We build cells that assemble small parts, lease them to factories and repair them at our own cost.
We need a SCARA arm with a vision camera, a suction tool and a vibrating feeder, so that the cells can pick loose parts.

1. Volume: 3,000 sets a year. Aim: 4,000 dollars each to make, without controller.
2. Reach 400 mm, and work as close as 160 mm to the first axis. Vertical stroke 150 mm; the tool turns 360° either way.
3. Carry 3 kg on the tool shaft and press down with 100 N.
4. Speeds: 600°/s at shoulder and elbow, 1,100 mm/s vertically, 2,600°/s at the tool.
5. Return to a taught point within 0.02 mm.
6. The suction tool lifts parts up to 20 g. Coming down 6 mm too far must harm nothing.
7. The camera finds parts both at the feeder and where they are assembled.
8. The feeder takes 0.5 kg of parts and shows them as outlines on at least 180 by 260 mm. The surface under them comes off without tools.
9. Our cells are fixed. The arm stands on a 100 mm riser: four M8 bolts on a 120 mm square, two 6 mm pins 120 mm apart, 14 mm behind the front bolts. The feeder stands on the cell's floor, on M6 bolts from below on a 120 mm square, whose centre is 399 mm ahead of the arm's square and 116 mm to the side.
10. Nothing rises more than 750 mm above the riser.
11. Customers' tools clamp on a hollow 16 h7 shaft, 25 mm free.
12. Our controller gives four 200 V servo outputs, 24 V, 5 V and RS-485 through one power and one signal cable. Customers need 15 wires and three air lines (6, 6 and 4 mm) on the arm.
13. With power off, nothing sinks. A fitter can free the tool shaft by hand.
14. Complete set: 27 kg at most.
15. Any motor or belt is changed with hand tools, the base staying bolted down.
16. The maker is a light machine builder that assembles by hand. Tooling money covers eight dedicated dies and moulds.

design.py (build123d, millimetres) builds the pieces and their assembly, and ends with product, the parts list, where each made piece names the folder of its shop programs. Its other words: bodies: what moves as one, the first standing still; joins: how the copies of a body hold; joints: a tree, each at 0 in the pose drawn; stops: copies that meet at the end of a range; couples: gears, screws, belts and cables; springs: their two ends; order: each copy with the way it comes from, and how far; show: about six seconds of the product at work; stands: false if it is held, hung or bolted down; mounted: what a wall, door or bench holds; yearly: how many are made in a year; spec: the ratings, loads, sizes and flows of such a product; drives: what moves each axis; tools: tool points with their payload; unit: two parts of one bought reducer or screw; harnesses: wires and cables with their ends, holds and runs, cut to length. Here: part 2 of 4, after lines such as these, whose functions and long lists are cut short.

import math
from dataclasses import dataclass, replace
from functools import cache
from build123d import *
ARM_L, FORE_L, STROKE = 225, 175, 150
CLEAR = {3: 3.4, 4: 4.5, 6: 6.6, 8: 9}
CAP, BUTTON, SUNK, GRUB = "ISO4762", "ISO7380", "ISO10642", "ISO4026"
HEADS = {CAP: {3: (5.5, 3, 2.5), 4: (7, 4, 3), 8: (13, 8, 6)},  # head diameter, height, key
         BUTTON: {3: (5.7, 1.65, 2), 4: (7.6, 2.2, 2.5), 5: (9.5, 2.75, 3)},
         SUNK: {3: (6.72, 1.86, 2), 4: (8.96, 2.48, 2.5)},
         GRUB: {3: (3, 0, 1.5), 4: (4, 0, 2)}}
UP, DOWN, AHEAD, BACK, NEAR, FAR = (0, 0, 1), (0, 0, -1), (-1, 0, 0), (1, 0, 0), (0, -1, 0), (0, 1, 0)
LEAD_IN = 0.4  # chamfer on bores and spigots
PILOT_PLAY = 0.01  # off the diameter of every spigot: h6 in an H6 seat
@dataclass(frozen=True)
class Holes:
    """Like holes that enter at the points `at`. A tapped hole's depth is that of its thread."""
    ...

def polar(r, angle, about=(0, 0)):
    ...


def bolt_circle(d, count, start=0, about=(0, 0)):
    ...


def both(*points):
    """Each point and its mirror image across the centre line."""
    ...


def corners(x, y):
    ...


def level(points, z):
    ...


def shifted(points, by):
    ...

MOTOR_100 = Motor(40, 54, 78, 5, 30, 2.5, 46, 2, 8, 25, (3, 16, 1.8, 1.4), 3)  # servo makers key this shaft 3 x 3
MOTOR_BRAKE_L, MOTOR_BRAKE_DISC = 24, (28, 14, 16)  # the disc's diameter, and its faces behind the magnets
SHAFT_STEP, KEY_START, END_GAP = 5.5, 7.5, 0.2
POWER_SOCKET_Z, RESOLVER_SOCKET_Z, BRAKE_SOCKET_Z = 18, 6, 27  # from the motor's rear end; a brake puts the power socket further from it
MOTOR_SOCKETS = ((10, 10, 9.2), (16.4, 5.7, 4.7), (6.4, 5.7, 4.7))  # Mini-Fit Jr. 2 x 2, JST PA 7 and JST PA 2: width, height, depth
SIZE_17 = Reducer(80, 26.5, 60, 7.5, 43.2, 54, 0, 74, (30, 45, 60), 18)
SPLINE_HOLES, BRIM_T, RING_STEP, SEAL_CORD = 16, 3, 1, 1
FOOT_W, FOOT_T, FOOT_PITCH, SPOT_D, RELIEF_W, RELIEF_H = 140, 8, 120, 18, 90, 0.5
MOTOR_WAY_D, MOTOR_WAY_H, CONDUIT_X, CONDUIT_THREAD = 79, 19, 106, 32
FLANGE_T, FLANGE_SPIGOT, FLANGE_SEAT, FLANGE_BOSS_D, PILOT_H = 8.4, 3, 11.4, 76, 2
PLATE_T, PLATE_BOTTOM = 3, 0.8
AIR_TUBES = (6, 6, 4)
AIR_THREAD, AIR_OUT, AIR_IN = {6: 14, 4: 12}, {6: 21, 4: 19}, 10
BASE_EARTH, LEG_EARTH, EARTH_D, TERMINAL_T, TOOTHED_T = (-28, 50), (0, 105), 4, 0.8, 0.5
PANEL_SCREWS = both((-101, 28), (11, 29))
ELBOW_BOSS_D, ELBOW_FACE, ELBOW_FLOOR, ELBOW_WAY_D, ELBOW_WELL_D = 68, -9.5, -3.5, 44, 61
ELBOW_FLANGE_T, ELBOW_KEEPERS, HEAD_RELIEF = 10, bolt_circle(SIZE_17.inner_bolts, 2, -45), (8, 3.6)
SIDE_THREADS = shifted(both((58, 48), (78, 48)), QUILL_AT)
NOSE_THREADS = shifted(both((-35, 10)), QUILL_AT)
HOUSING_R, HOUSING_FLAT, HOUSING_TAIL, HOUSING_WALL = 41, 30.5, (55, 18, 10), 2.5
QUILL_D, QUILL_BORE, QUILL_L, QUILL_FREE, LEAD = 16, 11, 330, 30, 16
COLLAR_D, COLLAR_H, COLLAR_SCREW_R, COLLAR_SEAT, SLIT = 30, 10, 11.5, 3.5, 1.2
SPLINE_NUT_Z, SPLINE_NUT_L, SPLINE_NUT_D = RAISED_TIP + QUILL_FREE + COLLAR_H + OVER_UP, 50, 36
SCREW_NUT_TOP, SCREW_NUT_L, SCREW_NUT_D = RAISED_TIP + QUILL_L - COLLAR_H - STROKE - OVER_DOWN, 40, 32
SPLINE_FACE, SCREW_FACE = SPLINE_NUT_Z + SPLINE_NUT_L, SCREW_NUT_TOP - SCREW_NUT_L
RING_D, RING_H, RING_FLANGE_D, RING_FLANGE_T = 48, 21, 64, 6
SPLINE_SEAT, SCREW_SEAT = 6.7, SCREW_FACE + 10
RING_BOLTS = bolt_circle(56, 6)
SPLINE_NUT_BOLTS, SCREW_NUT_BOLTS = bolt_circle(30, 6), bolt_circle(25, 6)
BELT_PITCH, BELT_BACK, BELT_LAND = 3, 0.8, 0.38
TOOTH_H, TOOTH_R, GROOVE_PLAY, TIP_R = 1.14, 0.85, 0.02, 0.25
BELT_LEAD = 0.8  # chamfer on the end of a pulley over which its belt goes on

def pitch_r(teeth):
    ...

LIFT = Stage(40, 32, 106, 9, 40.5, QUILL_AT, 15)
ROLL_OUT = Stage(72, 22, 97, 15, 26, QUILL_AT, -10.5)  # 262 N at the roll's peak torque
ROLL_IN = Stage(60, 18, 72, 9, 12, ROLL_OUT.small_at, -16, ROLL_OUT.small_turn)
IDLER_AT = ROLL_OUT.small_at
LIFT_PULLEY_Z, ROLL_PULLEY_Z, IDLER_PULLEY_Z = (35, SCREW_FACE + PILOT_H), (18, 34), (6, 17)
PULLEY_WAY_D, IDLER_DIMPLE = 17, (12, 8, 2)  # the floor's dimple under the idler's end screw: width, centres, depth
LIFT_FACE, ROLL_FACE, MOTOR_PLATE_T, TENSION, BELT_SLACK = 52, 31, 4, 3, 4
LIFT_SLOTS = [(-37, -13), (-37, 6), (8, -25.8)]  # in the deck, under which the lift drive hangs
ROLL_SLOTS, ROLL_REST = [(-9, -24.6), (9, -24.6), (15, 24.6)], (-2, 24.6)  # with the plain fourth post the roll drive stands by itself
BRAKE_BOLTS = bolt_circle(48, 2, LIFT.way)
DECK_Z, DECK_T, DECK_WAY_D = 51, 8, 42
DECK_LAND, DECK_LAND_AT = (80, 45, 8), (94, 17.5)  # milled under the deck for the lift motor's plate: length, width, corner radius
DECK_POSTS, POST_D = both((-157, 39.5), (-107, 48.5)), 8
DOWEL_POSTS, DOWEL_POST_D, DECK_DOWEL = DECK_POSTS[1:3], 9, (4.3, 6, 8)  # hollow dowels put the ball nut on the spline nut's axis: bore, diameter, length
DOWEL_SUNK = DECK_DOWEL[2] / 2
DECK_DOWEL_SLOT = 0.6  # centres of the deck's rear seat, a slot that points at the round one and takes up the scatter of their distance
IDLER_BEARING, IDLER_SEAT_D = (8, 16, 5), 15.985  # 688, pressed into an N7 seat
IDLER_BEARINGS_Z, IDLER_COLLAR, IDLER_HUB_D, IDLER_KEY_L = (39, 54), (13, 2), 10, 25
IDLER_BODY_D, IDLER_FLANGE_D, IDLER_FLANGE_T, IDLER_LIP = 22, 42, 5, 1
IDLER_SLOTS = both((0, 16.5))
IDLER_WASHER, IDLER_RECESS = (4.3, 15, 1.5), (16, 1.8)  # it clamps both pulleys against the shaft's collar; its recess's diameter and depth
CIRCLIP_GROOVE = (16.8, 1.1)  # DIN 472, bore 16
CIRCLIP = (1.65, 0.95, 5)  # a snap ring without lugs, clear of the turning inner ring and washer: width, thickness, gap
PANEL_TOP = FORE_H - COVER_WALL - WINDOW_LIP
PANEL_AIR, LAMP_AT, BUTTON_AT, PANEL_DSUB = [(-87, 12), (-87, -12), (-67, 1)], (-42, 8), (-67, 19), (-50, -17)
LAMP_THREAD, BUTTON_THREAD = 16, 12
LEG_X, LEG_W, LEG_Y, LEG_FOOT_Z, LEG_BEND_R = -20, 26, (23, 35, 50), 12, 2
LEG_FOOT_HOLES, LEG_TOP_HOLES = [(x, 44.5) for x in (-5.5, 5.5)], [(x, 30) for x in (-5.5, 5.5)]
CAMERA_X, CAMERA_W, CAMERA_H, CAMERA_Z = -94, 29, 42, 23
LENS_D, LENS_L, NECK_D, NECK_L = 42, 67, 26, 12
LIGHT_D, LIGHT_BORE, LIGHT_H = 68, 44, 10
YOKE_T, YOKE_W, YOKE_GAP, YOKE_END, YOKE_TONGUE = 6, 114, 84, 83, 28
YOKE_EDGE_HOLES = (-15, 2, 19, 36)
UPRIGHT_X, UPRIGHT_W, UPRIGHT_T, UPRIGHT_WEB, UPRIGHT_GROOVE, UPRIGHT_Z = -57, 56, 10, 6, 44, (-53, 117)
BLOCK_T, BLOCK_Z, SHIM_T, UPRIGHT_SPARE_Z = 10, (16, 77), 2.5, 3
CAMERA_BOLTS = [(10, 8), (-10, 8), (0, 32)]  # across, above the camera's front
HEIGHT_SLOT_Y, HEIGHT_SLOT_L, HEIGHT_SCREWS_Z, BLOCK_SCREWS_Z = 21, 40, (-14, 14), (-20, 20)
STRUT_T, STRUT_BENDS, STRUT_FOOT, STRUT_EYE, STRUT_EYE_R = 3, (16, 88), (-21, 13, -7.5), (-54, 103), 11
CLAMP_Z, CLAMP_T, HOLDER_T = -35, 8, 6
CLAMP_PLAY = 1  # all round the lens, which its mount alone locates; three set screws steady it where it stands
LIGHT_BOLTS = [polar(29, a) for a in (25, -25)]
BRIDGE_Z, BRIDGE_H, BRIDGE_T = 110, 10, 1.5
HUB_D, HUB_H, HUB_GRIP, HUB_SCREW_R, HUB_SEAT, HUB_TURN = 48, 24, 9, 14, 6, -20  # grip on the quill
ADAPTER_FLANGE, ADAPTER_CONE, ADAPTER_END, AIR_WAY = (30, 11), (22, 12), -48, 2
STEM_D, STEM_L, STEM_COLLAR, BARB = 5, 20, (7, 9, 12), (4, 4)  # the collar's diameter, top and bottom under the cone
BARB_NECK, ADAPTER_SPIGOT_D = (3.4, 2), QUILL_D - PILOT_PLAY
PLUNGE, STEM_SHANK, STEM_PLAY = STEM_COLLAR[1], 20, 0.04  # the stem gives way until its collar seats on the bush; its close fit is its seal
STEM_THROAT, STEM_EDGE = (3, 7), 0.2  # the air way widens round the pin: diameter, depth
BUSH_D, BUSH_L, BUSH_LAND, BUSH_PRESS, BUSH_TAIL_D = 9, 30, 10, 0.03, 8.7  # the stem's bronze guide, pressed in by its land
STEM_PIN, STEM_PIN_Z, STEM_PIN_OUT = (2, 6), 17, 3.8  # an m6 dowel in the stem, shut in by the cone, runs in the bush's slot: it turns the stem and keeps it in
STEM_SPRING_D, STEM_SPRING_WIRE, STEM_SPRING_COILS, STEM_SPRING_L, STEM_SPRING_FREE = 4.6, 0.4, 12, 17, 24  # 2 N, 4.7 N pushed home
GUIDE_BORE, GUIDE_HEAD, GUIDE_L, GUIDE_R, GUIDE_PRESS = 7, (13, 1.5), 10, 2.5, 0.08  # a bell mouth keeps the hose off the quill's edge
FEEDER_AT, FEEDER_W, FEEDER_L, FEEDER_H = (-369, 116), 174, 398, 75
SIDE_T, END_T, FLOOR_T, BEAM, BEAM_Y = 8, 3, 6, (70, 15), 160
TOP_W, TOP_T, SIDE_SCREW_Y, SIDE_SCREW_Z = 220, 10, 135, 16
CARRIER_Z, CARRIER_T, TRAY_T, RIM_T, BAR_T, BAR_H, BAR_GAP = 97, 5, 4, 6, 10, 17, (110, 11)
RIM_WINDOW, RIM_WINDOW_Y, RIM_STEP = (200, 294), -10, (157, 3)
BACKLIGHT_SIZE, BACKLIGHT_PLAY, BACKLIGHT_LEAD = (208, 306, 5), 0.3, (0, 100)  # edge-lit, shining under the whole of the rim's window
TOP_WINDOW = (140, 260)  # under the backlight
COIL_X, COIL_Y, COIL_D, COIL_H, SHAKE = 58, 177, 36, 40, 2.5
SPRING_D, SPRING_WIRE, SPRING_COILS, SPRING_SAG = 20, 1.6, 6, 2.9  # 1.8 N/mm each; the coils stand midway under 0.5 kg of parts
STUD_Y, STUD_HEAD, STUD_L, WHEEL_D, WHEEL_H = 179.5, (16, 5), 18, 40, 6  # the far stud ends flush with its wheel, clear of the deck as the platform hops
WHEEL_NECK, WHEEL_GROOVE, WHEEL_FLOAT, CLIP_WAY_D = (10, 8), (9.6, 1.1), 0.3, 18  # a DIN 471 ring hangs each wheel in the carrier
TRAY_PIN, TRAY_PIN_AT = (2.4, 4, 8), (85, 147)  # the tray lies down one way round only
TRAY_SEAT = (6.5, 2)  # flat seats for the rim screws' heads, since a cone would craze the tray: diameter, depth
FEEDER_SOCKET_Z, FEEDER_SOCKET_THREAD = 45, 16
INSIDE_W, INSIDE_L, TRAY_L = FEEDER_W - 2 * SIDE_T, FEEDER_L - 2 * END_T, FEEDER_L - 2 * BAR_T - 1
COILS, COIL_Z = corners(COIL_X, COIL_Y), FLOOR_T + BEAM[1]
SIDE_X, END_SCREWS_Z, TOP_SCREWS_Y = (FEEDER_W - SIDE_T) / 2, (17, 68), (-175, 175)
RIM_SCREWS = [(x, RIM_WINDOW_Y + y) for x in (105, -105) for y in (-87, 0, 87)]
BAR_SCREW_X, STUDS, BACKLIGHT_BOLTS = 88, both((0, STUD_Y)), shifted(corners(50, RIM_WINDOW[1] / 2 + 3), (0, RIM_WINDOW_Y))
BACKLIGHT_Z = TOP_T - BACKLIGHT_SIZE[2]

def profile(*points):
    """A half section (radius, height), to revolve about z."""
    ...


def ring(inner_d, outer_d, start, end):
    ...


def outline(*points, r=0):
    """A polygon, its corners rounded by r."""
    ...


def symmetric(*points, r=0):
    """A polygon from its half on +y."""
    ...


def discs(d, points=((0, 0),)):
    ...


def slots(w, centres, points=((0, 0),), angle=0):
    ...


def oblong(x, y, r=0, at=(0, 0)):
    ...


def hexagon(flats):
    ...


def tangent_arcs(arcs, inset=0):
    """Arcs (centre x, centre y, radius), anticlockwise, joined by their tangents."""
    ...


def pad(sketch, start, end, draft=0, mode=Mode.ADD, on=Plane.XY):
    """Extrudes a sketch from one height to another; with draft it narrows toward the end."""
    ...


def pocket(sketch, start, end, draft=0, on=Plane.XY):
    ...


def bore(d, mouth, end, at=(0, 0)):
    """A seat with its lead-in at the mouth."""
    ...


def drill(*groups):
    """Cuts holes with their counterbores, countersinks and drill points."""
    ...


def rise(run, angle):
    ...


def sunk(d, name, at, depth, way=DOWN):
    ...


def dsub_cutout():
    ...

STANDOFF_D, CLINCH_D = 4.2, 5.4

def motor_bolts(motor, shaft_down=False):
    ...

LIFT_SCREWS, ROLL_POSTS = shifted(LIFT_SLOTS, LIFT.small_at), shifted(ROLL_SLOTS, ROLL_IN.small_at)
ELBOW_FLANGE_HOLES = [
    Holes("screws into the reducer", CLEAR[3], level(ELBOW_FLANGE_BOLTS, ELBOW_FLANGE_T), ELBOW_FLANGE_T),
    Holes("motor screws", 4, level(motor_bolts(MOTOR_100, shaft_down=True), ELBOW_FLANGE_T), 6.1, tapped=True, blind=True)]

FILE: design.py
def make_elbow_flange():
    """Twelve screws bear on it and clamp the frame to the reducer; two under its reliefs keep the frame on while the motor is out."""
    spigot, rim = (ELBOW_WAY_D - PILOT_PLAY) / 2, SIZE_17.spline_d / 2
    with BuildPart() as flange:
        revolve(profile((0, -PILOT_H), (spigot - LEAD_IN, -PILOT_H), (spigot, LEAD_IN - PILOT_H), (spigot, 0), (rim, 0),
                        (rim, ELBOW_FLANGE_T), (0, ELBOW_FLANGE_T)))
        bore(MOTOR_100.pilot, ELBOW_FLANGE_T, -PILOT_H)
        for x, y in ELBOW_KEEPERS:
            way = math.degrees(math.atan2(y, x))
            pocket(slots(HEAD_RELIEF[0], 10, [polar(5, way, (x, y))], way), 0, HEAD_RELIEF[1])
        drill(*ELBOW_FLANGE_HOLES)
    return flange.part


DECK_IDLER = (IDLER_AT[0] + FORE_L, IDLER_AT[1])
DECK_SEAT, DECK_STEP = SCREW_SEAT - DECK_Z, LIFT_FACE - DECK_Z
DECK_DOWELS, DECK_SLOTS = shifted(DOWEL_POSTS, (FORE_L, 0)), shifted(LIFT_SCREWS, (FORE_L, 0))
DECK_DOWEL_SEAT = DOWEL_SUNK + 0.5  # from below only, so that each screw's head has a full seat
DECK_DOWEL_WAY = math.degrees(math.atan2(DECK_DOWELS[1][1] - DECK_DOWELS[0][1], DECK_DOWELS[1][0] - DECK_DOWELS[0][0]))
DECK_HOLES = [
    Holes("post screws", CLEAR[4], level(shifted(DECK_POSTS, (FORE_L, 0)), 0), DECK_T, UP),
    Holes("screw ring screws", 4, level(RING_BOLTS, DECK_SEAT), DECK_SEAT, tapped=True),
    Holes("idler screws", 4, level(shifted(IDLER_SLOTS, DECK_IDLER), DECK_T), DECK_T, tapped=True)]


def nut_deck_blank():
    """About the quill's axis; the waist clears the cover's scoops, and a finger reaches between the two motors."""
    side = [(-35, 15), (-20, 32), (12, 43.2), (23, 45.2), (26, 33), (48, 33), (65, 52.6), (73, 54)]
    with BuildSketch() as blank:
        add(outline(*side, (73, 12), (78, 6.3), (117, 6.3), (117, -3.5), (89, -3.5), (89, -30), *[(x, -y) for x, y in side[::-1]], r=3))
        Circle(DECK_WAY_D / 2, mode=Mode.SUBTRACT)
        add(slots(IDLER_BODY_D + 0.4, TENSION, [DECK_IDLER]), mode=Mode.SUBTRACT)
    return blank.sketch


def make_nut_deck():
    with BuildPart() as deck:
        pad(nut_deck_blank(), 0, DECK_T)
        bore(RING_FLANGE_D, DECK_T, DECK_SEAT)
        pocket(oblong(*DECK_LAND, DECK_LAND_AT), 0, DECK_STEP)
        pocket(slots(CLEAR[4], TENSION, DECK_SLOTS), 0, DECK_T)
        bore(DECK_DOWEL[1], 0, DECK_DOWEL_SEAT, DECK_DOWELS[0])
        pocket(slots(DECK_DOWEL[1], DECK_DOWEL_SLOT, DECK_DOWELS[1:], DECK_DOWEL_WAY), 0, DECK_DOWEL_SEAT)
        chamfer(deck.edges(Select.LAST).group_by(Axis.Z)[0], LEAD_IN)
        drill(*DECK_HOLES)
    return deck.part


MOTOR_PLATE_HOLES = Holes("motor screws", 4, level(motor_bolts(MOTOR_100, shaft_down=True), MOTOR_PLATE_T), MOTOR_PLATE_T, tapped=True)
BRAKE_HOLES = Holes("brake screws", 3, level(BRAKE_BOLTS, MOTOR_PLATE_T), MOTOR_PLATE_T, tapped=True)
LIFT_PLATE_HOLES = Holes("screws from the deck", 4, level(LIFT_SLOTS, MOTOR_PLATE_T), MOTOR_PLATE_T, tapped=True)
LIFT_PLATE = [(-42, -20), (-20, -24), (-12, -30.7), (15, -30.7), (28, 0), (28, 12), (21, 22), (-21, 22), (-27, 11), (-42, 11)]
ROLL_PLATE = [(-21, -29.5), (22, -29.5), (22, 29.5), (-8, 29.5), (-11, 21), (-21, 21)]


def motor_plate_blank(edge, slot_places=()):
    with BuildSketch() as blank:
        add(outline(*edge, r=2))
        Circle(MOTOR_100.pilot / 2 + 0.15, mode=Mode.SUBTRACT)
        if slot_places:
            add(slots(CLEAR[4], TENSION, slot_places), mode=Mode.SUBTRACT)
    return blank.sketch


def make_lift_motor_plate():
    with BuildPart() as plate:
        pad(motor_plate_blank(LIFT_PLATE), 0, MOTOR_PLATE_T)
        drill(MOTOR_PLATE_HOLES, LIFT_PLATE_HOLES, BRAKE_HOLES)
    return plate.part


def make_roll_motor_plate():
    with BuildPart() as plate:
        pad(motor_plate_blank(ROLL_PLATE, ROLL_SLOTS), 0, MOTOR_PLATE_T)
        drill(MOTOR_PLATE_HOLES)
    return plate.part


@cache
def toothed(teeth):
    """The section of GT3 pulley bar, with a groove on +x: round grooves between rounded tips."""
    tip = pitch_r(teeth) - BELT_LAND
    root, groove, corner = tip - TOOTH_H + TOOTH_R, TOOTH_R + GROOVE_PLAY, tip - TIP_R
    half = math.degrees(math.acos((root ** 2 + corner ** 2 - (groove + TIP_R) ** 2) / (2 * root * corner)))
    edges = []
    for way in (360 * k / teeth for k in range(teeth)):
        centre = Vector(polar(root, way))
        flanks = [centre + (Vector(polar(corner, way + side * half)) - centre).normalized() * groove for side in (-1, 1)]
        edges += [Edge.make_tangent_arc(polar(tip, way - half), polar(1, way - half + 90), flanks[0]),
                  Edge.make_three_point_arc(flanks[0], polar(root - groove, way), flanks[1]),
                  Edge.make_tangent_arc(polar(tip, way + half), polar(1, way + half - 90), flanks[1]),
                  Edge.make_three_point_arc(*[polar(tip, way + turn) for turn in (half, 180 / teeth, 360 / teeth - half)])]
    with BuildSketch() as wheel:
        add(Face(Wire(edges)))
    return wheel.sketch


def belt_lead(teeth, face, way):
    """Chamfers the teeth at one face of a pulley."""
    tip = pitch_r(teeth) - BELT_LAND
    revolve(profile((tip - BELT_LEAD, face), (tip + BELT_LEAD, face), (tip + BELT_LEAD, face + 2 * way * BELT_LEAD)), mode=Mode.SUBTRACT)


def keyed(d, key):
    """A bore with its DIN 6885 keyway on +x."""
    reach = d / 2 + key[3]
    with BuildSketch() as hole:
        Circle(d / 2)
        add(oblong(reach, key[0], at=(reach / 2, 0)))
    return hole.sketch


LIFT_PULLEY_H, ROLL_PULLEY_H, IDLER_PULLEY_H = (z[1] - z[0] for z in (LIFT_PULLEY_Z, ROLL_PULLEY_Z, IDLER_PULLEY_Z))
LIFT_PULLEY_WEB, ROLL_PULLEY_WEB = SCREW_FACE - LIFT_PULLEY_Z[0], ROLL_PULLEY_Z[1] - SPLINE_FACE
LIFT_PULLEY_HOLES = Holes("screws into the nut", CLEAR[3], level(SCREW_NUT_BOLTS, 0), LIFT_PULLEY_WEB, UP, counterbore=(6, LIFT_PULLEY_WEB - 7))
ROLL_PULLEY_HOLES = Holes("screws into the nut", CLEAR[3], level(SPLINE_NUT_BOLTS, 0), ROLL_PULLEY_WEB, UP, counterbore=(6, ROLL_PULLEY_WEB - 7))


def nut_pulley(teeth, high, nut_d, holes):
    """Centred on a nut's end by the recess in its top."""
    with BuildPart() as pulley:
        pad(toothed(teeth), 0, high)
        belt_lead(teeth, 0, 1)
        pocket(discs(PULLEY_WAY_D), 0, high)
        bore(nut_d, high, holes.depth)
        drill(holes)
    return pulley.part


def make_lift_pulley():
    return nut_pulley(LIFT.large, LIFT_PULLEY_H, SCREW_NUT_D, LIFT_PULLEY_HOLES)


def make_roll_pulley():
    return nut_pulley(ROLL_OUT.large, ROLL_PULLEY_H, SPLINE_NUT_D, ROLL_PULLEY_HOLES)


def make_idler_pulley():
    """Its retaining washer is sunk in, so that the idler stands on this flat face until its bearings are on."""
    with BuildPart() as pulley:
        pad(toothed(ROLL_IN.large), 0, IDLER_PULLEY_H)
        belt_lead(ROLL_IN.large, IDLER_PULLEY_H, -1)
        bore(IDLER_HUB_D, IDLER_PULLEY_H, 0)
        pocket(discs(IDLER_RECESS[0]), 0, IDLER_RECESS[1])
        pocket(keyed(IDLER_HUB_D, MOTOR_100.key), 0, IDLER_PULLEY_H)
    return pulley.part


IDLER_SHAFT_Z = IDLER_PULLEY_Z[0] + IDLER_RECESS[1] + END_GAP
IDLER_TOP = IDLER_BEARINGS_Z[1] + IDLER_BEARING[2]
IDLER_SHAFT_L, IDLER_SHOULDER = IDLER_TOP - END_GAP - IDLER_SHAFT_Z, IDLER_BEARINGS_Z[0] - IDLER_SHAFT_Z
IDLER_SEAT_L = IDLER_PULLEY_Z[1] + ROLL_OUT.width + 3 - IDLER_SHAFT_Z
IDLER_SLEEVE_L = IDLER_BEARINGS_Z[1] - IDLER_BEARINGS_Z[0] - IDLER_BEARING[2]
IDLER_SHAFT_HOLES = [Holes("pulley screw", 4, [(0, 0, 0)], 9.5, UP, tapped=True, blind=True),
                     Holes("end screw", 3, [(0, 0, IDLER_SHAFT_L)], 6.5, tapped=True, blind=True)]


def make_idler_shaft():
    """Both pulleys sit without play on a k6 seat; its keyseat is open at the end, so that the key bears through the whole of the large one."""
    r, seat, collar, over = IDLER_BEARING[0] / 2, IDLER_HUB_D / 2, IDLER_COLLAR[0] / 2, IDLER_SEAT_L + IDLER_COLLAR[1]
    with BuildPart() as shaft:
        revolve(profile((0, 0), (seat - LEAD_IN, 0), (seat, LEAD_IN), (seat, IDLER_SEAT_L), (collar, IDLER_SEAT_L), (collar, over), (seat, over),
                        (seat, IDLER_SHOULDER), (r, IDLER_SHOULDER), (r, IDLER_SHAFT_L - LEAD_IN), (r - LEAD_IN, IDLER_SHAFT_L), (0, IDLER_SHAFT_L)))
        pocket(slots(MOTOR_100.key[0], IDLER_KEY_L, [(0, IDLER_KEY_L / 2)], 90), seat - MOTOR_100.key[2], seat, on=Plane.YZ)
        drill(*IDLER_SHAFT_HOLES)
    return shaft.part


IDLER_HOUSING_Z = IDLER_BEARINGS_Z[0] - IDLER_LIP
IDLER_NECK = DECK_Z + DECK_T - IDLER_HOUSING_Z


def make_idler_housing():
    body, flange, top, groove = IDLER_BODY_D / 2, IDLER_FLANGE_D / 2, IDLER_NECK + IDLER_FLANGE_T, IDLER_TOP - IDLER_HOUSING_Z
    with BuildPart() as housing:
        revolve(profile((0, 0), (body - LEAD_IN, 0), (body, LEAD_IN), (body, IDLER_NECK), (flange, IDLER_NECK), (flange, top), (0, top)))
        bore(IDLER_SEAT_D, top, IDLER_LIP)
        pocket(discs(IDLER_BEARING[1] - 2), 0, top)
        pocket(discs(CIRCLIP_GROOVE[0]), groove, groove + CIRCLIP_GROOVE[1])
        pocket(slots(CLEAR[4], TENSION, IDLER_SLOTS), IDLER_NECK, top)
    return housing.part


def clamp_holes(outer_d, screw_r, seat, heights):
    """Screws across a slit on -x: clearance on the near side, thread on the far side."""
    r = outer_d / 2
    return [Holes("clamp screw seats", CLEAR[4], [(-screw_r, -r, z) for z in heights], r, FAR, counterbore=(7.5, r - seat)),
            Holes("clamp threads", 4, [(-screw_r, 0, z) for z in heights], math.sqrt(r ** 2 - (screw_r - 2) ** 2) + 0.2, FAR, tapped=True)]


def slit_ring(d, high, holes):
    with BuildPart() as ring:
        pad(discs(d), 0, high)
        chamfer(ring.edges().filter_by(GeomType.CIRCLE), LEAD_IN)
        bore(QUILL_D, high, 0)
        pocket(oblong(d, SLIT, at=(-d / 2, 0)), 0, high)
        drill(*holes)
    return ring.part


COLLAR_HOLES = [Holes("user threads", 3, level(both((0, COLLAR_SCREW_R)), COLLAR_H), COLLAR_H, tapped=True),
                *clamp_holes(COLLAR_D, COLLAR_SCREW_R, COLLAR_SEAT, [COLLAR_H / 2])]


def make_stop_collar():
    return slit_ring(COLLAR_D, COLLAR_H, COLLAR_HOLES)


# ---- User panel
PANEL_HOLES = [Holes("cover screws", 4, level(PANEL_SCREWS, PLATE_T), PLATE_T, tapped=True),
               Holes("leg screws", 3, level(both(*shifted(LEG_TOP_HOLES, (LEG_X, 0))), PLATE_T), PLATE_T, tapped=True)]


def user_panel_blank():
    with BuildSketch() as blank:
        add(symmetric((27.5, 15), (17, 22), (14.5, 31), (2, 36), (-107, 34), r=2))
        add(dsub_cutout().moved(Pos(*PANEL_DSUB)), mode=Mode.SUBTRACT)
        threads = [AIR_THREAD[tube] for tube in AIR_TUBES] + [LAMP_THREAD, BUTTON_THREAD, CONDUIT_THREAD]
        for at, d in zip(PANEL_AIR + [LAMP_AT, BUTTON_AT, (0, 0)], threads):
            add(discs(d + 0.3, [at]), mode=Mode.SUBTRACT)
    return blank.sketch


def make_user_panel():
    with BuildPart() as panel:
        pad(user_panel_blank(), 0, PLATE_T)
        drill(*PANEL_HOLES)
    return panel.part


LEG_H = PANEL_TOP - PLATE_T - LEG_FOOT_Z
LEG_HOLES = [Holes("screws into the panel", CLEAR[3], level(LEG_TOP_HOLES, LEG_H), PLATE_T),
             Holes("screws into the frame", CLEAR[4], level(LEG_FOOT_HOLES, 0), PLATE_T, UP)]


def make_panel_leg():
    """A Z of sheet between frame and panel"""
    (inner, web, outer), t, r = LEG_Y, PLATE_T, LEG_BEND_R
    with BuildPart() as leg:
        with BuildSketch(Plane.YZ) as section:
            add(outline((web, 0), (outer, 0), (outer, t), (web + t, t), (web + t, LEG_H), (inner, LEG_H), (inner, LEG_H - t), (web, LEG_H - t)))
            for corner, radius in (((web, 0), r + t), ((web + t, t), r), ((web + t, LEG_H), r + t), ((web, LEG_H - t), r)):
                fillet(section.vertices().sort_by_distance((*corner, 0))[0], radius)
        extrude(amount=LEG_W / 2, both=True)
        drill(*LEG_HOLES)
        pocket(discs(EARTH_D, [LEG_EARTH]), -web - t, -web, on=Plane.XZ)
    return leg.part


# ---- Camera bracket
UPRIGHT_BACK, UPRIGHT_MID = UPRIGHT_X + UPRIGHT_WEB, UPRIGHT_X + UPRIGHT_WEB / 2
BLOCK_H, BLOCK_MID = BLOCK_Z[1] - BLOCK_Z[0], sum(BLOCK_Z) / 2
YOKE_BOLTS = shifted(SIDE_THREADS + NOSE_THREADS, (FORE_L, 0))
TONGUE_SCREW_Y, CLAMP_SCREW_Y, HOLDER_SCREW_Y, BRIDGE_SCREW_Y = 9, 15, 15, (UPRIGHT_W + UPRIGHT_GROOVE) / 4
YOKE_HOLES = [
    Holes("screws into the forearm", CLEAR[4], level(YOKE_BOLTS, YOKE_T), YOKE_T),
    Holes("upright screws", 3, both((UPRIGHT_BACK, TONGUE_SCREW_Y, YOKE_T / 2)), 8, BACK, tapped=True, blind=True),
    *[Holes("strut screws", 3, [(x, -way[1] * YOKE_W / 2, YOKE_T / 2) for x in YOKE_EDGE_HOLES], 8, way, tapped=True, blind=True) for way in (NEAR, FAR)]]


def camera_yoke_blank():
    """A horseshoe round the nut housing, with a tongue that enters the upright's groove."""
    cheek, throat = UPRIGHT_X + UPRIGHT_T + 0.5, -HOUSING_FLAT - 0.5
    return symmetric((UPRIGHT_BACK, YOKE_TONGUE / 2), (cheek, YOKE_TONGUE / 2), (cheek, UPRIGHT_W / 2), (STRUT_FOOT[0] - 2, YOKE_W / 2), (YOKE_END, YOKE_W / 2),
                     (YOKE_END, YOKE_GAP / 2), (-15, YOKE_GAP / 2), (throat, 29.5), r=1.5)


def make_camera_yoke():
    with BuildPart() as yoke:
        pad(camera_yoke_blank(), 0, YOKE_T)
        drill(*YOKE_HOLES)
    return yoke.part


UPRIGHT_HALF = [(0, UPRIGHT_W / 2), (UPRIGHT_T, UPRIGHT_W / 2), (UPRIGHT_T, UPRIGHT_GROOVE / 2), (UPRIGHT_WEB, UPRIGHT_GROOVE / 2)]

UPRIGHT_HOLES = [
    sunk(3, "screws into the yoke", both((0, TONGUE_SCREW_Y, -YOKE_T / 2)), UPRIGHT_WEB, BACK),
    Holes("block screws", 4, [(0, 0, BLOCK_MID + z) for z in BLOCK_SCREWS_Z], UPRIGHT_WEB, BACK, tapped=True),
    Holes("lens clamp screws and set screw", CLEAR[4], [(0, y, CLAMP_Z + CLAMP_T / 2) for y in (CLAMP_SCREW_Y, 0, -CLAMP_SCREW_Y)], UPRIGHT_WEB, BACK),
    Holes("bridge screws", 3, both((0, BRIDGE_SCREW_Y, BRIDGE_Z)), UPRIGHT_T, BACK, tapped=True),
    Holes("light holder screws", 3, both((UPRIGHT_WEB / 2, HOLDER_SCREW_Y, UPRIGHT_Z[0])), 8, UP, tapped=True, blind=True),
    *[Holes(name, 3, [(STRUT_EYE[0] - UPRIGHT_X, -way[1] * UPRIGHT_W / 2, z)], 8, way, tapped=True, blind=True)
      for name, z in (("strut screw", STRUT_EYE[1]), ("spare thread", UPRIGHT_SPARE_Z)) for way in (NEAR, FAR)]]


def make_camera_upright():
    """A shallow channel; the groove clears the cover's nose."""
    with BuildPart() as upright:
        pad(symmetric(*UPRIGHT_HALF), *UPRIGHT_Z)
        drill(*UPRIGHT_HOLES)
    return upright.part


STRUT_JOG = (YOKE_W - UPRIGHT_W) / 2
STRUT_LEAN = math.degrees(math.atan2(STRUT_JOG, STRUT_BENDS[1] - STRUT_BENDS[0]))
STRUT_SETBACK = rise(1.5 * STRUT_T, STRUT_LEAN / 2)  # inside radius one thickness
STRUT_ARC = math.radians(STRUT_LEAN) * STRUT_T * 1.38
STRUT_SLANT = math.hypot(STRUT_JOG, STRUT_BENDS[1] - STRUT_BENDS[0]) - 2 * STRUT_SETBACK
STRUT_LINES = (STRUT_BENDS[0] - STRUT_SETBACK + STRUT_ARC / 2, STRUT_BENDS[0] - STRUT_SETBACK + 1.5 * STRUT_ARC + STRUT_SLANT)
STRUT_STRETCH = STRUT_LINES[1] + STRUT_ARC / 2 - STRUT_BENDS[1] - STRUT_SETBACK


def strut_blank():
    (front, rear, bottom), eye = STRUT_FOOT, (STRUT_EYE[0], STRUT_EYE[1] + STRUT_STRETCH)
    with BuildSketch() as blank:
        add(outline((front, bottom), (rear, bottom), (rear, -1), polar(STRUT_EYE_R - 5, 20, eye), polar(STRUT_EYE_R - 1, 200, eye), (front, -1)))
        add(discs(2 * STRUT_EYE_R, [eye]))
        add(slots(6, 52, [(-31, 52)], 117), mode=Mode.SUBTRACT)
        add(discs(CLEAR[3], [eye] + [(x, -YOKE_T / 2) for x in YOKE_EDGE_HOLES[:2]]), mode=Mode.SUBTRACT)
    return blank.sketch


@cache
def make_near_strut():
    """Foot, slant and eye, with the two bends between them."""
    blank, (low, high), half = strut_blank(), STRUT_LINES, STRUT_ARC / 2
    foot = Plane.XZ.offset((YOKE_W + STRUT_T) / 2).location

    def bent(frame, line, side, share):
        pivot = Pos(0, 0, side * 1.5 * STRUT_T)
        return frame * Pos(0, line - half) * pivot * Rot(side * share * STRUT_LEAN, 0, 0) * pivot.inverse() * Pos(0, half - line - share * STRUT_ARC)

    def strip(start, end):
        with BuildPart() as piece:
            pad(blank, -STRUT_T / 2, STRUT_T / 2)
            pad(oblong(300, end - start, at=(0, (start + end) / 2)), -STRUT_T, STRUT_T, mode=Mode.INTERSECT)
        return piece.part

    slant = bent(foot, low, -1, 1)
    with BuildPart() as strut:
        add(strip(-20, low - half).moved(foot))
        for frame, line, side, end in ((foot, low, -1, high - half), (slant, high, 1, 200)):
            loft([strip(line - half + share * STRUT_ARC, end).faces().sort_by(Axis.Y)[0].moved(bent(frame, line, side, share)) for share in (0, 0.5, 1)])
            add(strip(line + half, end).moved(bent(frame, line, side, 1)))
    return strut.part


def make_far_strut():
    with BuildPart() as strut:
        mirror(make_near_strut(), Plane.XZ)
    return strut.part


BLOCK_HOLES = [Holes("screws into the upright", CLEAR[4], [(0, z, BLOCK_T) for z in BLOCK_SCREWS_Z], BLOCK_T, counterbore=(8, 4.4)),
               Holes("height screws", 4, level(corners(HEIGHT_SLOT_Y, HEIGHT_SCREWS_Z[1]), BLOCK_T), BLOCK_T, tapped=True)]
CAMERA_PLATE_HOLES = Holes("camera screws", CLEAR[3], level(shifted(CAMERA_BOLTS, (0, CAMERA_Z - BLOCK_MID)), 0), BLOCK_T, UP, counterbore=(6, 4))


def make_spacer_block():
    """Drawn flat, its front face up."""
    with BuildPart() as block:
        pad(oblong(UPRIGHT_W, BLOCK_H), 0, BLOCK_T)
        drill(*BLOCK_HOLES)
    return block.part


def make_camera_plate():
    """Its slots set the camera's height."""
    with BuildPart() as plate:
        pad(oblong(UPRIGHT_W, BLOCK_H), 0, BLOCK_T)
        pocket(slots(CLEAR[4], HEIGHT_SLOT_L, [(HEIGHT_SLOT_Y, 0), (-HEIGHT_SLOT_Y, 0)], 90), 0, BLOCK_T)
        drill(CAMERA_PLATE_HOLES)
    return plate.part


def make_camera_shim():
    with BuildPart() as shim:
        pad(oblong(CAMERA_W, CAMERA_H, 1, (0, CAMERA_H / 2)), 0, SHIM_T)
        pocket(discs(CLEAR[3], CAMERA_BOLTS), 0, SHIM_T)
    return shim.part


CLAMP_REACH, CLAMP_BORE = UPRIGHT_X - CAMERA_X, LENS_D + 2 * CLAMP_PLAY
CLAMP_SETS = {225: UPRIGHT_W / 2, 135: UPRIGHT_W / 2, 0: CLAMP_REACH}  # each set screw's way from the lens, and how far out its hole begins
CLAMP_HOLES = [Holes("screws from the upright", 4, both((CLAMP_REACH, CLAMP_SCREW_Y, CLAMP_T / 2)), 11, AHEAD, tapped=True, blind=True),
               *[Holes("set screw", 4, [(*polar(r, way), CLAMP_T / 2)], r - CLAMP_BORE / 2 + 0.3, (*polar(-1, way), 0), tapped=True) for way, r in CLAMP_SETS.items()]]


def lens_clamp_blank():
    r = UPRIGHT_W / 2
    with BuildSketch() as blank:
        add(symmetric((CLAMP_REACH, r), (-rise(r, 22.5), r), (-r, rise(r, 22.5)), r=1))
        Circle(CLAMP_BORE / 2, mode=Mode.SUBTRACT)
    return blank.sketch


def make_lens_clamp():
    with BuildPart() as clamp:
        pad(lens_clamp_blank(), 0, CLAMP_T)
        drill(*CLAMP_HOLES)
    return clamp.part


HOLDER_SCREWS = both((UPRIGHT_MID - CAMERA_X, HOLDER_SCREW_Y))
HOLDER_HOLES = Holes("screws", CLEAR[3], level(HOLDER_SCREWS + LIGHT_BOLTS, HOLDER_T), HOLDER_T)


def light_holder_blank():
    return symmetric((CLAMP_REACH + 8, 26), (CLAMP_REACH - 3, 26), (LIGHT_BORE / 2, 16), r=2)


def make_light_holder():
    with BuildPart() as holder:
        pad(light_holder_blank(), 0, HOLDER_T)
        drill(HOLDER_HOLES)
    return holder.part


def make_cable_bridge():
    """Spans the upright's groove; the camera's and the light's leads are tied to it."""
    with BuildPart() as bridge:
        pad(oblong(UPRIGHT_W, BRIDGE_H, 2), 0, BRIDGE_T)
        pocket(discs(CLEAR[3], [(BRIDGE_SCREW_Y, 0), (-BRIDGE_SCREW_Y, 0)]), 0, BRIDGE_T)
    return bridge.part


# ---- Suction tool
HUB_SCREWS_Z = (HUB_H - HUB_GRIP / 2 - 0.5, (HUB_H - HUB_GRIP) / 2)
HUB_HOLES = [Holes("tool threads", 4, level(bolt_circle(36, 2, 120), HUB_H), 8, tapped=True, blind=True),
             *clamp_holes(HUB_D, HUB_SCREW_R, HUB_SEAT, HUB_SCREWS_Z)]
ADAPTER_SPIGOT, ADAPTER_L = HUB_H - HUB_GRIP, HUB_GRIP - HUB_H - ADAPTER_END
ADAPTER_HOLES = [Holes("hose port", 5, [(0, 0, ADAPTER_SPIGOT)], 6.5, tapped=True, blind=True),
                 Holes("bush seat", BUSH_D, [(0, 0, -ADAPTER_L)], BUSH_L, UP, reamed=True),
                 Holes("spring pocket", STEM_D, [(0, 0, -ADAPTER_L)], STEM_SHANK + STEM_SPRING_L, UP)]


def make_tool_hub():
    """A slit coupling on the quill's 16 h7 end."""
    return slit_ring(HUB_D, HUB_H, HUB_HOLES)


def make_tool_adapter():
    spigot, (flange_d, flange_t), (root, tip) = ADAPTER_SPIGOT_D / 2, ADAPTER_FLANGE, ADAPTER_CONE
    with BuildPart() as adapter:
        revolve(profile((AIR_WAY / 2, -ADAPTER_L), (tip / 2, -ADAPTER_L), (root / 2, -flange_t), (flange_d / 2, -flange_t), (flange_d / 2, 0), (spigot, 0),
                        (spigot, ADAPTER_SPIGOT - LEAD_IN), (spigot - LEAD_IN, ADAPTER_SPIGOT), (AIR_WAY / 2, ADAPTER_SPIGOT)))
        drill(*ADAPTER_HOLES)
    return adapter.part


BUSH_OUTSIDE = [(BUSH_TAIL_D, BUSH_L), (BUSH_TAIL_D, BUSH_LAND + 1), (BUSH_D + BUSH_PRESS, BUSH_LAND), (BUSH_D + BUSH_PRESS, 0)]  # diameter, height
BUSH_SLOT = (STEM_PIN[0] + STEM_PLAY, PLUNGE + 0.5)  # width and centres: the pin is still free when the collar seats
BUSH_SLOT_Z = STEM_PIN_Z + (STEM_PLAY + BUSH_SLOT[1]) / 2
STEM_PIN_HOLE = Holes("dowel", STEM_PIN[0], [(STEM_D / 2, 0, STEM_PIN_Z)], STEM_D, AHEAD, reamed=True)


def make_stem_bush():
    with BuildPart() as bush:
        revolve(profile((0, BUSH_L), *[(d / 2, z) for d, z in BUSH_OUTSIDE], (0, 0)))
        pocket(discs(STEM_D), 0, BUSH_L)
        pocket(slots(*BUSH_SLOT, [(0, BUSH_SLOT_Z)], 90), 0, BUSH_D, on=Plane.YZ)
    return bush.part


def make_suction_stem():
    with BuildPart() as stem:
        pad(discs(STEM_D - STEM_PLAY), -STEM_L, STEM_SHANK)
        pad(discs(STEM_COLLAR[0]), -STEM_COLLAR[2], -STEM_COLLAR[1])
        pad(discs(BARB_NECK[0]), -STEM_L - BARB_NECK[1], -STEM_L)
        revolve(profile((0, -STEM_L - BARB[1]), (BARB[0] / 2 - LEAD_IN, -STEM_L - BARB[1]), (BARB[0] / 2, -STEM_L - BARB_NECK[1]), (0, -STEM_L - BARB_NECK[1])))
        chamfer(stem.edges().group_by(Axis.Z)[-1], STEM_EDGE)
        pocket(discs(AIR_WAY), -STEM_L - BARB[1], STEM_SHANK)
        pocket(discs(STEM_THROAT[0]), STEM_SHANK - STEM_THROAT[1], STEM_SHANK)
        drill(STEM_PIN_HOLE)
    return stem.part


def make_hose_guide():
    """Its head lies on the quill's top."""
    with BuildPart() as guide:
        pad(discs(QUILL_BORE + GUIDE_PRESS), -GUIDE_L, 0)
        chamfer(guide.edges().group_by(Axis.Z)[0], LEAD_IN)
        pad(discs(GUIDE_HEAD[0]), 0, GUIDE_HEAD[1])
        pocket(discs(GUIDE_BORE), -GUIDE_L, GUIDE_HEAD[1])
        fillet(guide.edges().group_by(Axis.Z)[-1].sort_by(SortBy.RADIUS)[0], GUIDE_R)
    return guide.part


# ---- Feeder
FLOOR_HOLES = [sunk(4, "coil screws", level(COILS, 0), FLOOR_T, UP),
               Holes("M6 mounting bolts", 6, level(corners(FOOT_PITCH / 2, FOOT_PITCH / 2), 0), FLOOR_T, UP, tapped=True)]
BEAM_HOLES = [Holes("coil screws", CLEAR[4], [(x, COIL_Y - BEAM_Y, BEAM[1]) for x in (COIL_X, -COIL_X)], BEAM[1]),
              *[Holes("wall screw", 4, [(-way[0] * INSIDE_W / 2, SIDE_SCREW_Y - BEAM_Y, SIDE_SCREW_Z - FLOOR_T)], 10, way, tapped=True, blind=True) for way in (AHEAD, BACK)]]
SIDE_HOLES = [sunk(4, "beam screws", [(x, SIDE_SCREW_Z, SIDE_T) for x in (SIDE_SCREW_Y, -SIDE_SCREW_Y)], SIDE_T),
              Holes("top plate screws", 4, [(x, FEEDER_H, SIDE_T / 2) for x in TOP_SCREWS_Y], 11, NEAR, tapped=True, blind=True),
              *[Holes("end wall screws", 3, [(-way[0] * INSIDE_L / 2, z, SIDE_T / 2) for z in END_SCREWS_Z], 8, way, tapped=True, blind=True) for way in (AHEAD, BACK)]]
TOP_SCREWS, TOP_CORNERS = [(x, y) for x in (SIDE_X, -SIDE_X) for y in TOP_SCREWS_Y], corners(TOP_W / 2 - 10, FEEDER_L / 2 - 10)
TOP_HOLES = [sunk(4, "wall screws", level(TOP_SCREWS, TOP_T), TOP_T),
             Holes("backlight screws", CLEAR[3], level(BACKLIGHT_BOLTS, 0), BACKLIGHT_Z, UP),
             Holes("corner screws", 4, level(TOP_CORNERS, TOP_T), TOP_T, tapped=True)]
BAR_SCREWS = corners(BAR_SCREW_X, (FEEDER_L - BAR_T) / 2)
CARRIER_HOLES = [sunk(4, "coil rod screws", level(COILS, CARRIER_T), CARRIER_T), Holes("bar screws", CLEAR[4], level(BAR_SCREWS, CARRIER_T), CARRIER_T),
                 Holes("tray pin", TRAY_PIN[1], [(*TRAY_PIN_AT, CARRIER_T)], CARRIER_T)]
TRAY_HOLES = [Holes("rim screws", CLEAR[3], level(RIM_SCREWS, 0), TRAY_T, UP, counterbore=TRAY_SEAT),
              Holes("tray pin", TRAY_PIN[1] + 1, [(*TRAY_PIN_AT, 0)], TRAY_T, UP)]
RIM_HOLES = [Holes("tray screws", 3, level(RIM_SCREWS, RIM_T), RIM_T, tapped=True), Holes("clamp studs", CLEAR[6], level(STUDS, RIM_T), RIM_T)]
BAR_HOLES = Holes("carrier screws", 4, [(x, 0, BAR_T / 2) for x in (BAR_SCREW_X, -BAR_SCREW_X)], BAR_H, FAR, tapped=True)


def drilled_plate(blank, thick, *holes):
    with BuildPart() as plate:
        pad(blank, 0, thick)
        drill(*holes)
    return plate.part


def feeder_floor_blank():
    return oblong(INSIDE_W - 0.6, INSIDE_L - 0.6, 2)


def make_feeder_floor():
    return drilled_plate(feeder_floor_blank(), FLOOR_T, *FLOOR_HOLES)


def make_coil_beam():
    return drilled_plate(oblong(INSIDE_W, BEAM[0]), BEAM[1], *BEAM_HOLES)


def feeder_side_blank():
    return oblong(INSIDE_L, FEEDER_H, at=(0, FEEDER_H / 2))


def make_feeder_side():
    return drilled_plate(feeder_side_blank(), SIDE_T, *SIDE_HOLES)


def make_feeder_front():
    with BuildPart() as wall:
        pad(oblong(FEEDER_W, FEEDER_H, at=(0, FEEDER_H / 2)), 0, END_T)
        pocket(discs(CLEAR[3], [(x, z) for x in (SIDE_X, -SIDE_X) for z in END_SCREWS_Z]), 0, END_T)
    return wall.part


def make_feeder_back():
    with BuildPart() as wall:
        add(make_feeder_front())
        pocket(discs(FEEDER_SOCKET_THREAD + 0.3, [(0, FEEDER_SOCKET_Z)]), 0, END_T)
    return wall.part


def feeder_top_blank():
    with BuildSketch() as blank:
        RectangleRounded(TOP_W, FEEDER_L, 8)
        add(oblong(*TOP_WINDOW, 5, (0, RIM_WINDOW_Y)), mode=Mode.SUBTRACT)
        add(discs(SPRING_D + 3, COILS), mode=Mode.SUBTRACT)
    return blank.sketch


BACKLIGHT_RECESS = (*[size + 2 * BACKLIGHT_PLAY for size in BACKLIGHT_SIZE[:2]], 9)


def make_feeder_top():
    with BuildPart() as top:
        pad(feeder_top_blank(), 0, TOP_T)
        pocket(oblong(*BACKLIGHT_RECESS, (0, RIM_WINDOW_Y)), BACKLIGHT_Z, TOP_T)
        drill(*TOP_HOLES)
    return top.part


def tray_carrier_blank():
    with BuildSketch() as blank:
        RectangleRounded(TOP_W, FEEDER_L, 1)
        add(oblong(*RIM_WINDOW, 5, (0, RIM_WINDOW_Y)), mode=Mode.SUBTRACT)
        add(discs(WHEEL_NECK[0] + 0.4, STUDS), mode=Mode.SUBTRACT)
    return blank.sketch


def make_tray_carrier():
    return drilled_plate(tray_carrier_blank(), CARRIER_T, *CARRIER_HOLES)


def tray_blank():
    with BuildSketch() as blank:
        RectangleRounded(TOP_W, TRAY_L, 2)
        add(slots(CLIP_WAY_D, CLIP_WAY_D, both((0, STUD_Y + CLIP_WAY_D / 2)), 90), mode=Mode.SUBTRACT)  # open notches round the wheels' rings
    return blank.sketch


def make_tray():
    """Light-diffusing polycarbonate, dyed translucent red, matt face up: it passes 40% or more of the backlight's 630 nm, and parts on it show dark."""
    return drilled_plate(tray_blank(), TRAY_T, *TRAY_HOLES)


def tray_rim_blank():
    with BuildSketch() as blank:
        RectangleRounded(TOP_W, TRAY_L, 2)
        add(oblong(*RIM_WINDOW, 5, (0, RIM_WINDOW_Y)), mode=Mode.SUBTRACT)
    return blank.sketch


def make_tray_rim():
    with BuildPart() as rim:
        pad(tray_rim_blank(), 0, RIM_T)
        pocket(oblong(TOP_W, TRAY_L, at=(0, RIM_STEP[0] + TRAY_L / 2)), RIM_T - RIM_STEP[1], RIM_T)
        drill(*RIM_HOLES)
    return rim.part


def end_bar_blank():
    """A bridge, by which the platform is lifted."""
    with BuildSketch() as blank:
        add(oblong(TOP_W, BAR_H, at=(0, BAR_H / 2)))
        fillet(blank.vertices().group_by(Axis.Y)[-1], 1)
        RectangleRounded(BAR_GAP[0], 2 * BAR_GAP[1], 2, mode=Mode.SUBTRACT)
    return blank.sketch


def make_end_bar():
    return drilled_plate(end_bar_blank(), BAR_T, BAR_HOLES)


STUD_RELIEF = (4.6, 2)


def make_clamp_stud():
    with BuildPart() as stud:
        pad(discs(STUD_HEAD[0]), 0, STUD_HEAD[1])
        pad(discs(STUD_RELIEF[0]), -STUD_RELIEF[1], 0)
        pad(discs(6), -STUD_L, -STUD_RELIEF[1])
        chamfer(stud.edges().group_by(Axis.Z)[0], 0.7)
    return stud.part


WHEEL_TOP, WHEEL_CLIP_Z = WHEEL_H + WHEEL_NECK[1], WHEEL_H + CARRIER_T + WHEEL_FLOAT
WHEEL_THREAD = Holes("stud thread", 6, [(0, 0, WHEEL_TOP)], WHEEL_TOP, tapped=True)


def make_thumb_wheel():
    with BuildPart() as wheel:
        pad(discs(WHEEL_D), 0, WHEEL_H)
        chamfer(wheel.edges().filter_by(GeomType.CIRCLE), LEAD_IN)
        pad(discs(WHEEL_NECK[0]), WHEEL_H, WHEEL_TOP)
        chamfer(wheel.edges().group_by(Axis.Z)[-1], LEAD_IN)
        revolve(ring(WHEEL_GROOVE[0], WHEEL_D, WHEEL_CLIP_Z, WHEEL_CLIP_Z + WHEEL_GROOVE[1]), mode=Mode.SUBTRACT)
        drill(WHEEL_THREAD)
    return wheel.part


# ---- Bought units, to their catalogue sizes
@cache
def make_ring(inner_d, outer_d, high):
    """Washers, sleeves, spacers, standoffs, bearing rings and coil springs."""
    with BuildPart() as part:
        revolve(ring(inner_d, outer_d, 0, high))
    return part.part


def make_hollow_pin(inner_d, d, long):
    """Hollow dowels and spring pins, with a lead-in at each end."""
    r, lead = d / 2, (d - inner_d) / 6
    with BuildPart() as pin:
        revolve(profile((inner_d / 2, 0), (r - lead, 0), (r, 2 * LEAD_IN), (r, long - 2 * LEAD_IN), (r - lead, long), (inner_d / 2, long)))
    return pin.part


@cache
def make_screw(standard, d, length):
    head_d, head_h, key = HEADS[standard][d]
    r, head, tip = d / 2, head_d / 2, 0.12 * d
    top = {CAP: [(r, 0), (head, 0), (head, 0.9 * head_h), (head - 0.1 * head_h, head_h), (0, head_h)],
           BUTTON: [(r, 0), (head, 0), (head, head_h), (0, head_h)],
           SUNK: [(r, -head_h), (head, 0), (0, 0)],
           GRUB: [(r, 0), (0, 0)]}[standard]
    with BuildPart() as screw:
        revolve(profile((0, -length), (r - tip, -length), (r, tip - length), *top))
        if standard == BUTTON:
            fillet(screw.edges().group_by(Axis.Z)[-1], 0.85 * head_h)
        pocket(hexagon(key), top[-1][1] - 0.45 * d, top[-1][1])
    return screw.part


@cache
def make_nut(thread, flats, high):
    with BuildPart() as nut:
        pad(hexagon(flats), 0, high)
        pocket(discs(thread), 0, high)
    return nut.part


def make_clinch_nut():
    with BuildPart() as nut:
        revolve(profile((2, -0.9), (CLINCH_D / 2, -0.9), (CLINCH_D / 2, 0), (3.95, 0), (3.95, 2), (2, 2)))
    return nut.part


def make_earth_nut():
    with BuildPart() as nut:
        add(make_nut(EARTH_D, 7, 3.2))
        revolve(ring(EARTH_D, 6.6, 3.2, 5))  # locking insert
    return nut.part


def make_earth_stud():
    with BuildPart() as stud:
        pad(discs(EARTH_D), 0, 12)
        chamfer(stud.edges().group_by(Axis.Z)[-1], 0.48)
    return stud.part


def make_o_ring(bore_d, cord=SEAL_CORD):
    with BuildPart() as seal:
        Torus((bore_d + cord) / 2, cord / 2)
    return seal.part


@cache
def make_key(wide, long):
    """DIN 6885 A, lying along z with its underside on x = 0."""
    with BuildPart() as key:
        pad(slots(wide - 0.02, long - wide, angle=90), 0, wide, on=Plane.YZ)  # h9
    return key.part


def make_idler_key():
    """DIN 6885 B, with square ends."""
    wide = MOTOR_100.key[0]
    with BuildPart() as key:
        pad(oblong(wide - 0.02, IDLER_KEY_L), 0, wide, on=Plane.YZ)
    return key.part


def make_wheel_clip():
    with BuildPart() as clip:
        revolve(ring(WHEEL_GROOVE[0], 13.2, 0, 1))
        pocket(oblong(10, 2, at=(8, 0)), 0, 1)
    return clip.part


def make_circlip():
    wide, thick, gap = CIRCLIP
    with BuildPart() as clip:
        revolve(ring(CIRCLIP_GROOVE[0] - 2 * wide, CIRCLIP_GROOVE[0], 0, thick))
        pocket(oblong(10, gap, at=(8, 0)), 0, thick)
    return clip.part


def motor_sockets(motor):
    """Mouths of the sockets for power, resolver and a built-in brake, all facing +x."""
    places = [POWER_SOCKET_Z + motor.brake, RESOLVER_SOCKET_Z] + [BRAKE_SOCKET_Z] * bool(motor.brake)
    return [(motor.square / 2, 0, z - motor.length) for z in places]


@cache
def make_motor_stator(motor):
    """Flange face on z = 0, shaft toward +z; the rear cap holds the resolver, and ahead of it the brake if there is one."""
    cap = POWER_SOCKET_Z + 6 + motor.brake - motor.length
    with BuildPart() as stator:
        pad(oblong(motor.square, motor.square), -motor.length, 0)
        pad(discs(motor.diagonal), -motor.length, 0, mode=Mode.INTERSECT)
        for way in (45, 135):  # room for the screws' heads
            pocket(slots(8.4, 10, bolt_circle(motor.bolts + 10, 2, way), way), -motor.length, -motor.flange)
        pad(discs(motor.pilot - PILOT_PLAY), 0, motor.pilot_h)
        pocket(discs(CLEAR[4], motor_bolts(motor)), -motor.flange, 0)
        pocket(discs(motor.shaft + 2.1), cap - 8 - motor.brake, motor.pilot_h)
        pocket(discs(motor.square / 2 + 1), cap, -10)
        if motor.brake:
            disc_d, front, rear = MOTOR_BRAKE_DISC
            pocket(discs(disc_d + 1), cap - rear - 0.05, cap - front + 0.05)
        for (x, _, z), (wide, high, deep) in zip(motor_sockets(motor), MOTOR_SOCKETS):
            pocket(oblong(wide, high, at=(0, z)), x - deep, x, on=Plane.YZ)
    return stator.part


@cache
def make_motor_rotor(motor):
    wide, long, deep, _ = motor.key
    cap = POWER_SOCKET_Z + 6 + motor.brake - motor.length
    with BuildPart() as rotor:
        pad(discs(motor.square / 2), cap + 0.05, -10.05)
        pad(discs(motor.shaft + 2), cap - 7 - motor.brake, SHAFT_STEP)
        if motor.brake:
            disc_d, front, rear = MOTOR_BRAKE_DISC
            pad(discs(disc_d), cap - rear, cap - front)
        pad(discs(motor.shaft), SHAFT_STEP, motor.shaft_l)
        chamfer(rotor.edges().group_by(Axis.Z)[-1], LEAD_IN)
        pocket(slots(wide, long - wide, [(0, KEY_START + long / 2)], 90), motor.shaft / 2 - deep, motor.shaft, on=Plane.YZ)
        pocket(discs(motor.end_thread), motor.shaft_l - 10, motor.shaft_l)
    return rotor.part


def seal_bores(unit):
    """Bores of the O-rings in the circular spline's face and in the flexspline's brim."""
    return unit.inner_bolts - 8, unit.outer_bolts - 9


def seal_groove(bore_d, face, way):
    revolve(ring(bore_d - 0.3, bore_d + 2.3, face, face + way * 0.8 * SEAL_CORD), mode=Mode.SUBTRACT)


def raceway(unit, play):
    """The vee in which the crossed rollers run, upward."""
    r, mid = unit.spline_d / 2 - 0.5 + play, (unit.spline_h + unit.h - BRIM_T) / 2
    return [(r, mid - 3), (r + 3, mid), (r, mid + 3)]


def make_circular_spline(unit):
    """The unit's origin is this ring's outer face; the flexspline's brim lies toward +z."""
    with BuildPart() as spline:
        revolve(ring(unit.mesh_d + 0.2, unit.spline_d - PILOT_PLAY, 0, unit.spline_h))
        seal_groove(seal_bores(unit)[0], 0, 1)
        pocket(discs(CLEAR[3], unit.inner_holes), 0, unit.spline_h)
    return spline.part


def make_bearing_inner_ring(unit):
    race, inside, top = raceway(unit, 0), unit.mesh_d / 2 + 1.5, unit.h - BRIM_T - RING_STEP
    with BuildPart() as inner:
        revolve(profile((inside, unit.spline_h), (race[0][0], unit.spline_h), *race, (race[0][0], top), (inside, top)))
        pocket(discs(3, unit.inner_holes), unit.spline_h, unit.spline_h + 8)
    return inner.part


def make_bearing_outer_ring(unit, hole_d):
    race, outside, low, top = raceway(unit, 0.05), (unit.d - PILOT_PLAY) / 2, unit.spline_h + RING_STEP, unit.h - BRIM_T
    with BuildPart() as outer:
        revolve(profile((outside, low), (race[0][0], low), *race, (race[0][0], top), (outside, top)))
        pocket(discs(hole_d, unit.outer_holes), low, top)
    return outer.part


def make_flexspline(unit):
    cup, brim, outside, low = unit.mesh_d / 2, unit.spline_d / 2, (unit.d - PILOT_PLAY) / 2, unit.h - BRIM_T
    with BuildPart() as flexspline:
        revolve(profile((cup - 0.6, 0.5), (cup, 0.5), (cup, low), (outside, low), (outside, unit.h), (brim, unit.h), (brim, low + 0.6), (cup - 0.6, low + 0.6)))
        seal_groove(seal_bores(unit)[1], unit.h, -1)
        pocket(discs(CLEAR[3], unit.outer_holes), low, unit.h)
    return flexspline.part


def make_wave_generator(unit, motor, stand_off):
    """Cam with its flexible ball bearing, drawn from the motor's face, which lies stand_off from the unit's."""
    with BuildPart() as generator:
        pad(discs(unit.hub), SHAFT_STEP, motor.shaft_l + END_GAP)
        pad(discs(unit.mesh_d - 1.3), stand_off + 0.5, stand_off + unit.spline_h)
        for face in (0.5, unit.spline_h - 1):
            revolve(ring(unit.mesh_d - 11, unit.mesh_d - 4, stand_off + face, stand_off + face + 1), mode=Mode.SUBTRACT)
        pocket(keyed(motor.shaft, motor.key), 0, 2 * motor.shaft_l)
    return generator.part


SPLINE_GROOVES, SPLINE_BALL = bolt_circle(QUILL_D + 1, 3), 2.4


def make_quill():
    """Tool end 16 h7 with its flat and cone seat; the helical track is left plain"""
    with BuildPart() as quill:
        revolve(ring(QUILL_BORE, QUILL_D, 0, QUILL_L))
        chamfer(quill.edges().filter_by(GeomType.CIRCLE), LEAD_IN)
        pocket(discs(SPLINE_BALL, SPLINE_GROOVES), 0, QUILL_L)
        pocket(oblong(2, QUILL_D, at=(-QUILL_D / 2, 0)), 10, 20)
        with Locations(Plane((0, -QUILL_D / 2, 15), z_dir=FAR)):
            Cone(1.5, 0, 1.5, align=(Align.CENTER, Align.CENTER, Align.MIN), mode=Mode.SUBTRACT)
    return quill.part


def nut_race(d, mid, play=0):
    return [(d / 2 + play, mid - 7), (d / 2 + 2 + play, mid - 5), (d / 2 + 2 + play, mid + 5), (d / 2 + play, mid + 7)]


def make_quill_nut(d, long, bolts, ring_z, splined):
    """The pulley's face on z = 0; the support ring starts at ring_z."""
    r, inside, tail = (d - PILOT_PLAY) / 2, QUILL_D / 2 + 0.05, ring_z + RING_H
    with BuildPart() as nut:
        revolve(profile((inside, 0), (r, 0), *nut_race(2 * r, ring_z + RING_H / 2), (r, tail), (15.5, tail), (15.5, long), (inside, long)))
        pocket(discs(3, bolts), 0, 7)
        if splined:  # rows of balls
            pad(discs(SPLINE_BALL - 0.1, SPLINE_GROOVES), 5, long - 5)
    return nut.part


def make_support_ring(nut_d):
    """Outer ring of a nut's angular contact bearing, its flange on z = 0."""
    race, body, flange = nut_race(nut_d, RING_H / 2, 0.04), (RING_D - PILOT_PLAY) / 2, (RING_FLANGE_D - PILOT_PLAY) / 2
    with BuildPart() as support:
        revolve(profile((race[0][0], 0), *race, (race[0][0], RING_H), (body, RING_H), (body, RING_FLANGE_T), (flange, RING_FLANGE_T), (flange, 0)))
        pocket(discs(CLEAR[4], RING_BOLTS), 0, RING_FLANGE_T)
    return support.part


def make_belt(stage):
    """About the large pulley, with the small one on +x."""
    large, small, lean, c = pitch_r(stage.large), pitch_r(stage.small), stage.lean, stage.centres
    run, wrap, top = c * math.cos(lean), small * (math.pi - 2 * lean), 90 - math.degrees(lean)

    def point(s, h):
        s %= stage.teeth * BELT_PITCH
        if s < run:
            return polar(s, top - 90, polar(large + h, top))
        if s < run + wrap:
            return polar(small + h, top - math.degrees((s - run) / small), (c, 0))
        if s < 2 * run + wrap:
            return polar(s - run - wrap, -top - 90, polar(small + h, -top, (c, 0)))
        return polar(large + h, -top - math.degrees((s - 2 * run - wrap) / large))

    def tooth(s):
        """Root, flank, crest, flank and root."""
        root = Vector(point(s, -BELT_LAND))
        inward = Vector(point(s, -BELT_LAND - 1)) - root
        centre, along = root + inward * (TOOTH_H - TOOTH_R), Vector(UP).cross(inward) * TOOTH_R
        return [point(s - TOOTH_R - 0.1, -BELT_LAND), centre - along, centre + inward * TOOTH_R, centre + along, point(s + TOOTH_R + 0.1, -BELT_LAND)]

    teeth = [tooth(stage.first_tooth + k * BELT_PITCH) for k in range(stage.teeth)]
    inside = [edge for t, following in zip(teeth, teeth[1:] + teeth[:1])
              for edge in (Edge.make_line(*t[:2]), Edge.make_three_point_arc(*t[1:4]), Edge.make_line(*t[3:]), Edge.make_line(t[4], following[0]))]
    with BuildPart() as belt:
        back = tangent_arcs([(0, 0, large), (c, 0, small)], -BELT_BACK).face().outer_wire()
        extrude(Face(back, [Wire(inside)]), stage.width, dir=UP)
    return belt.part
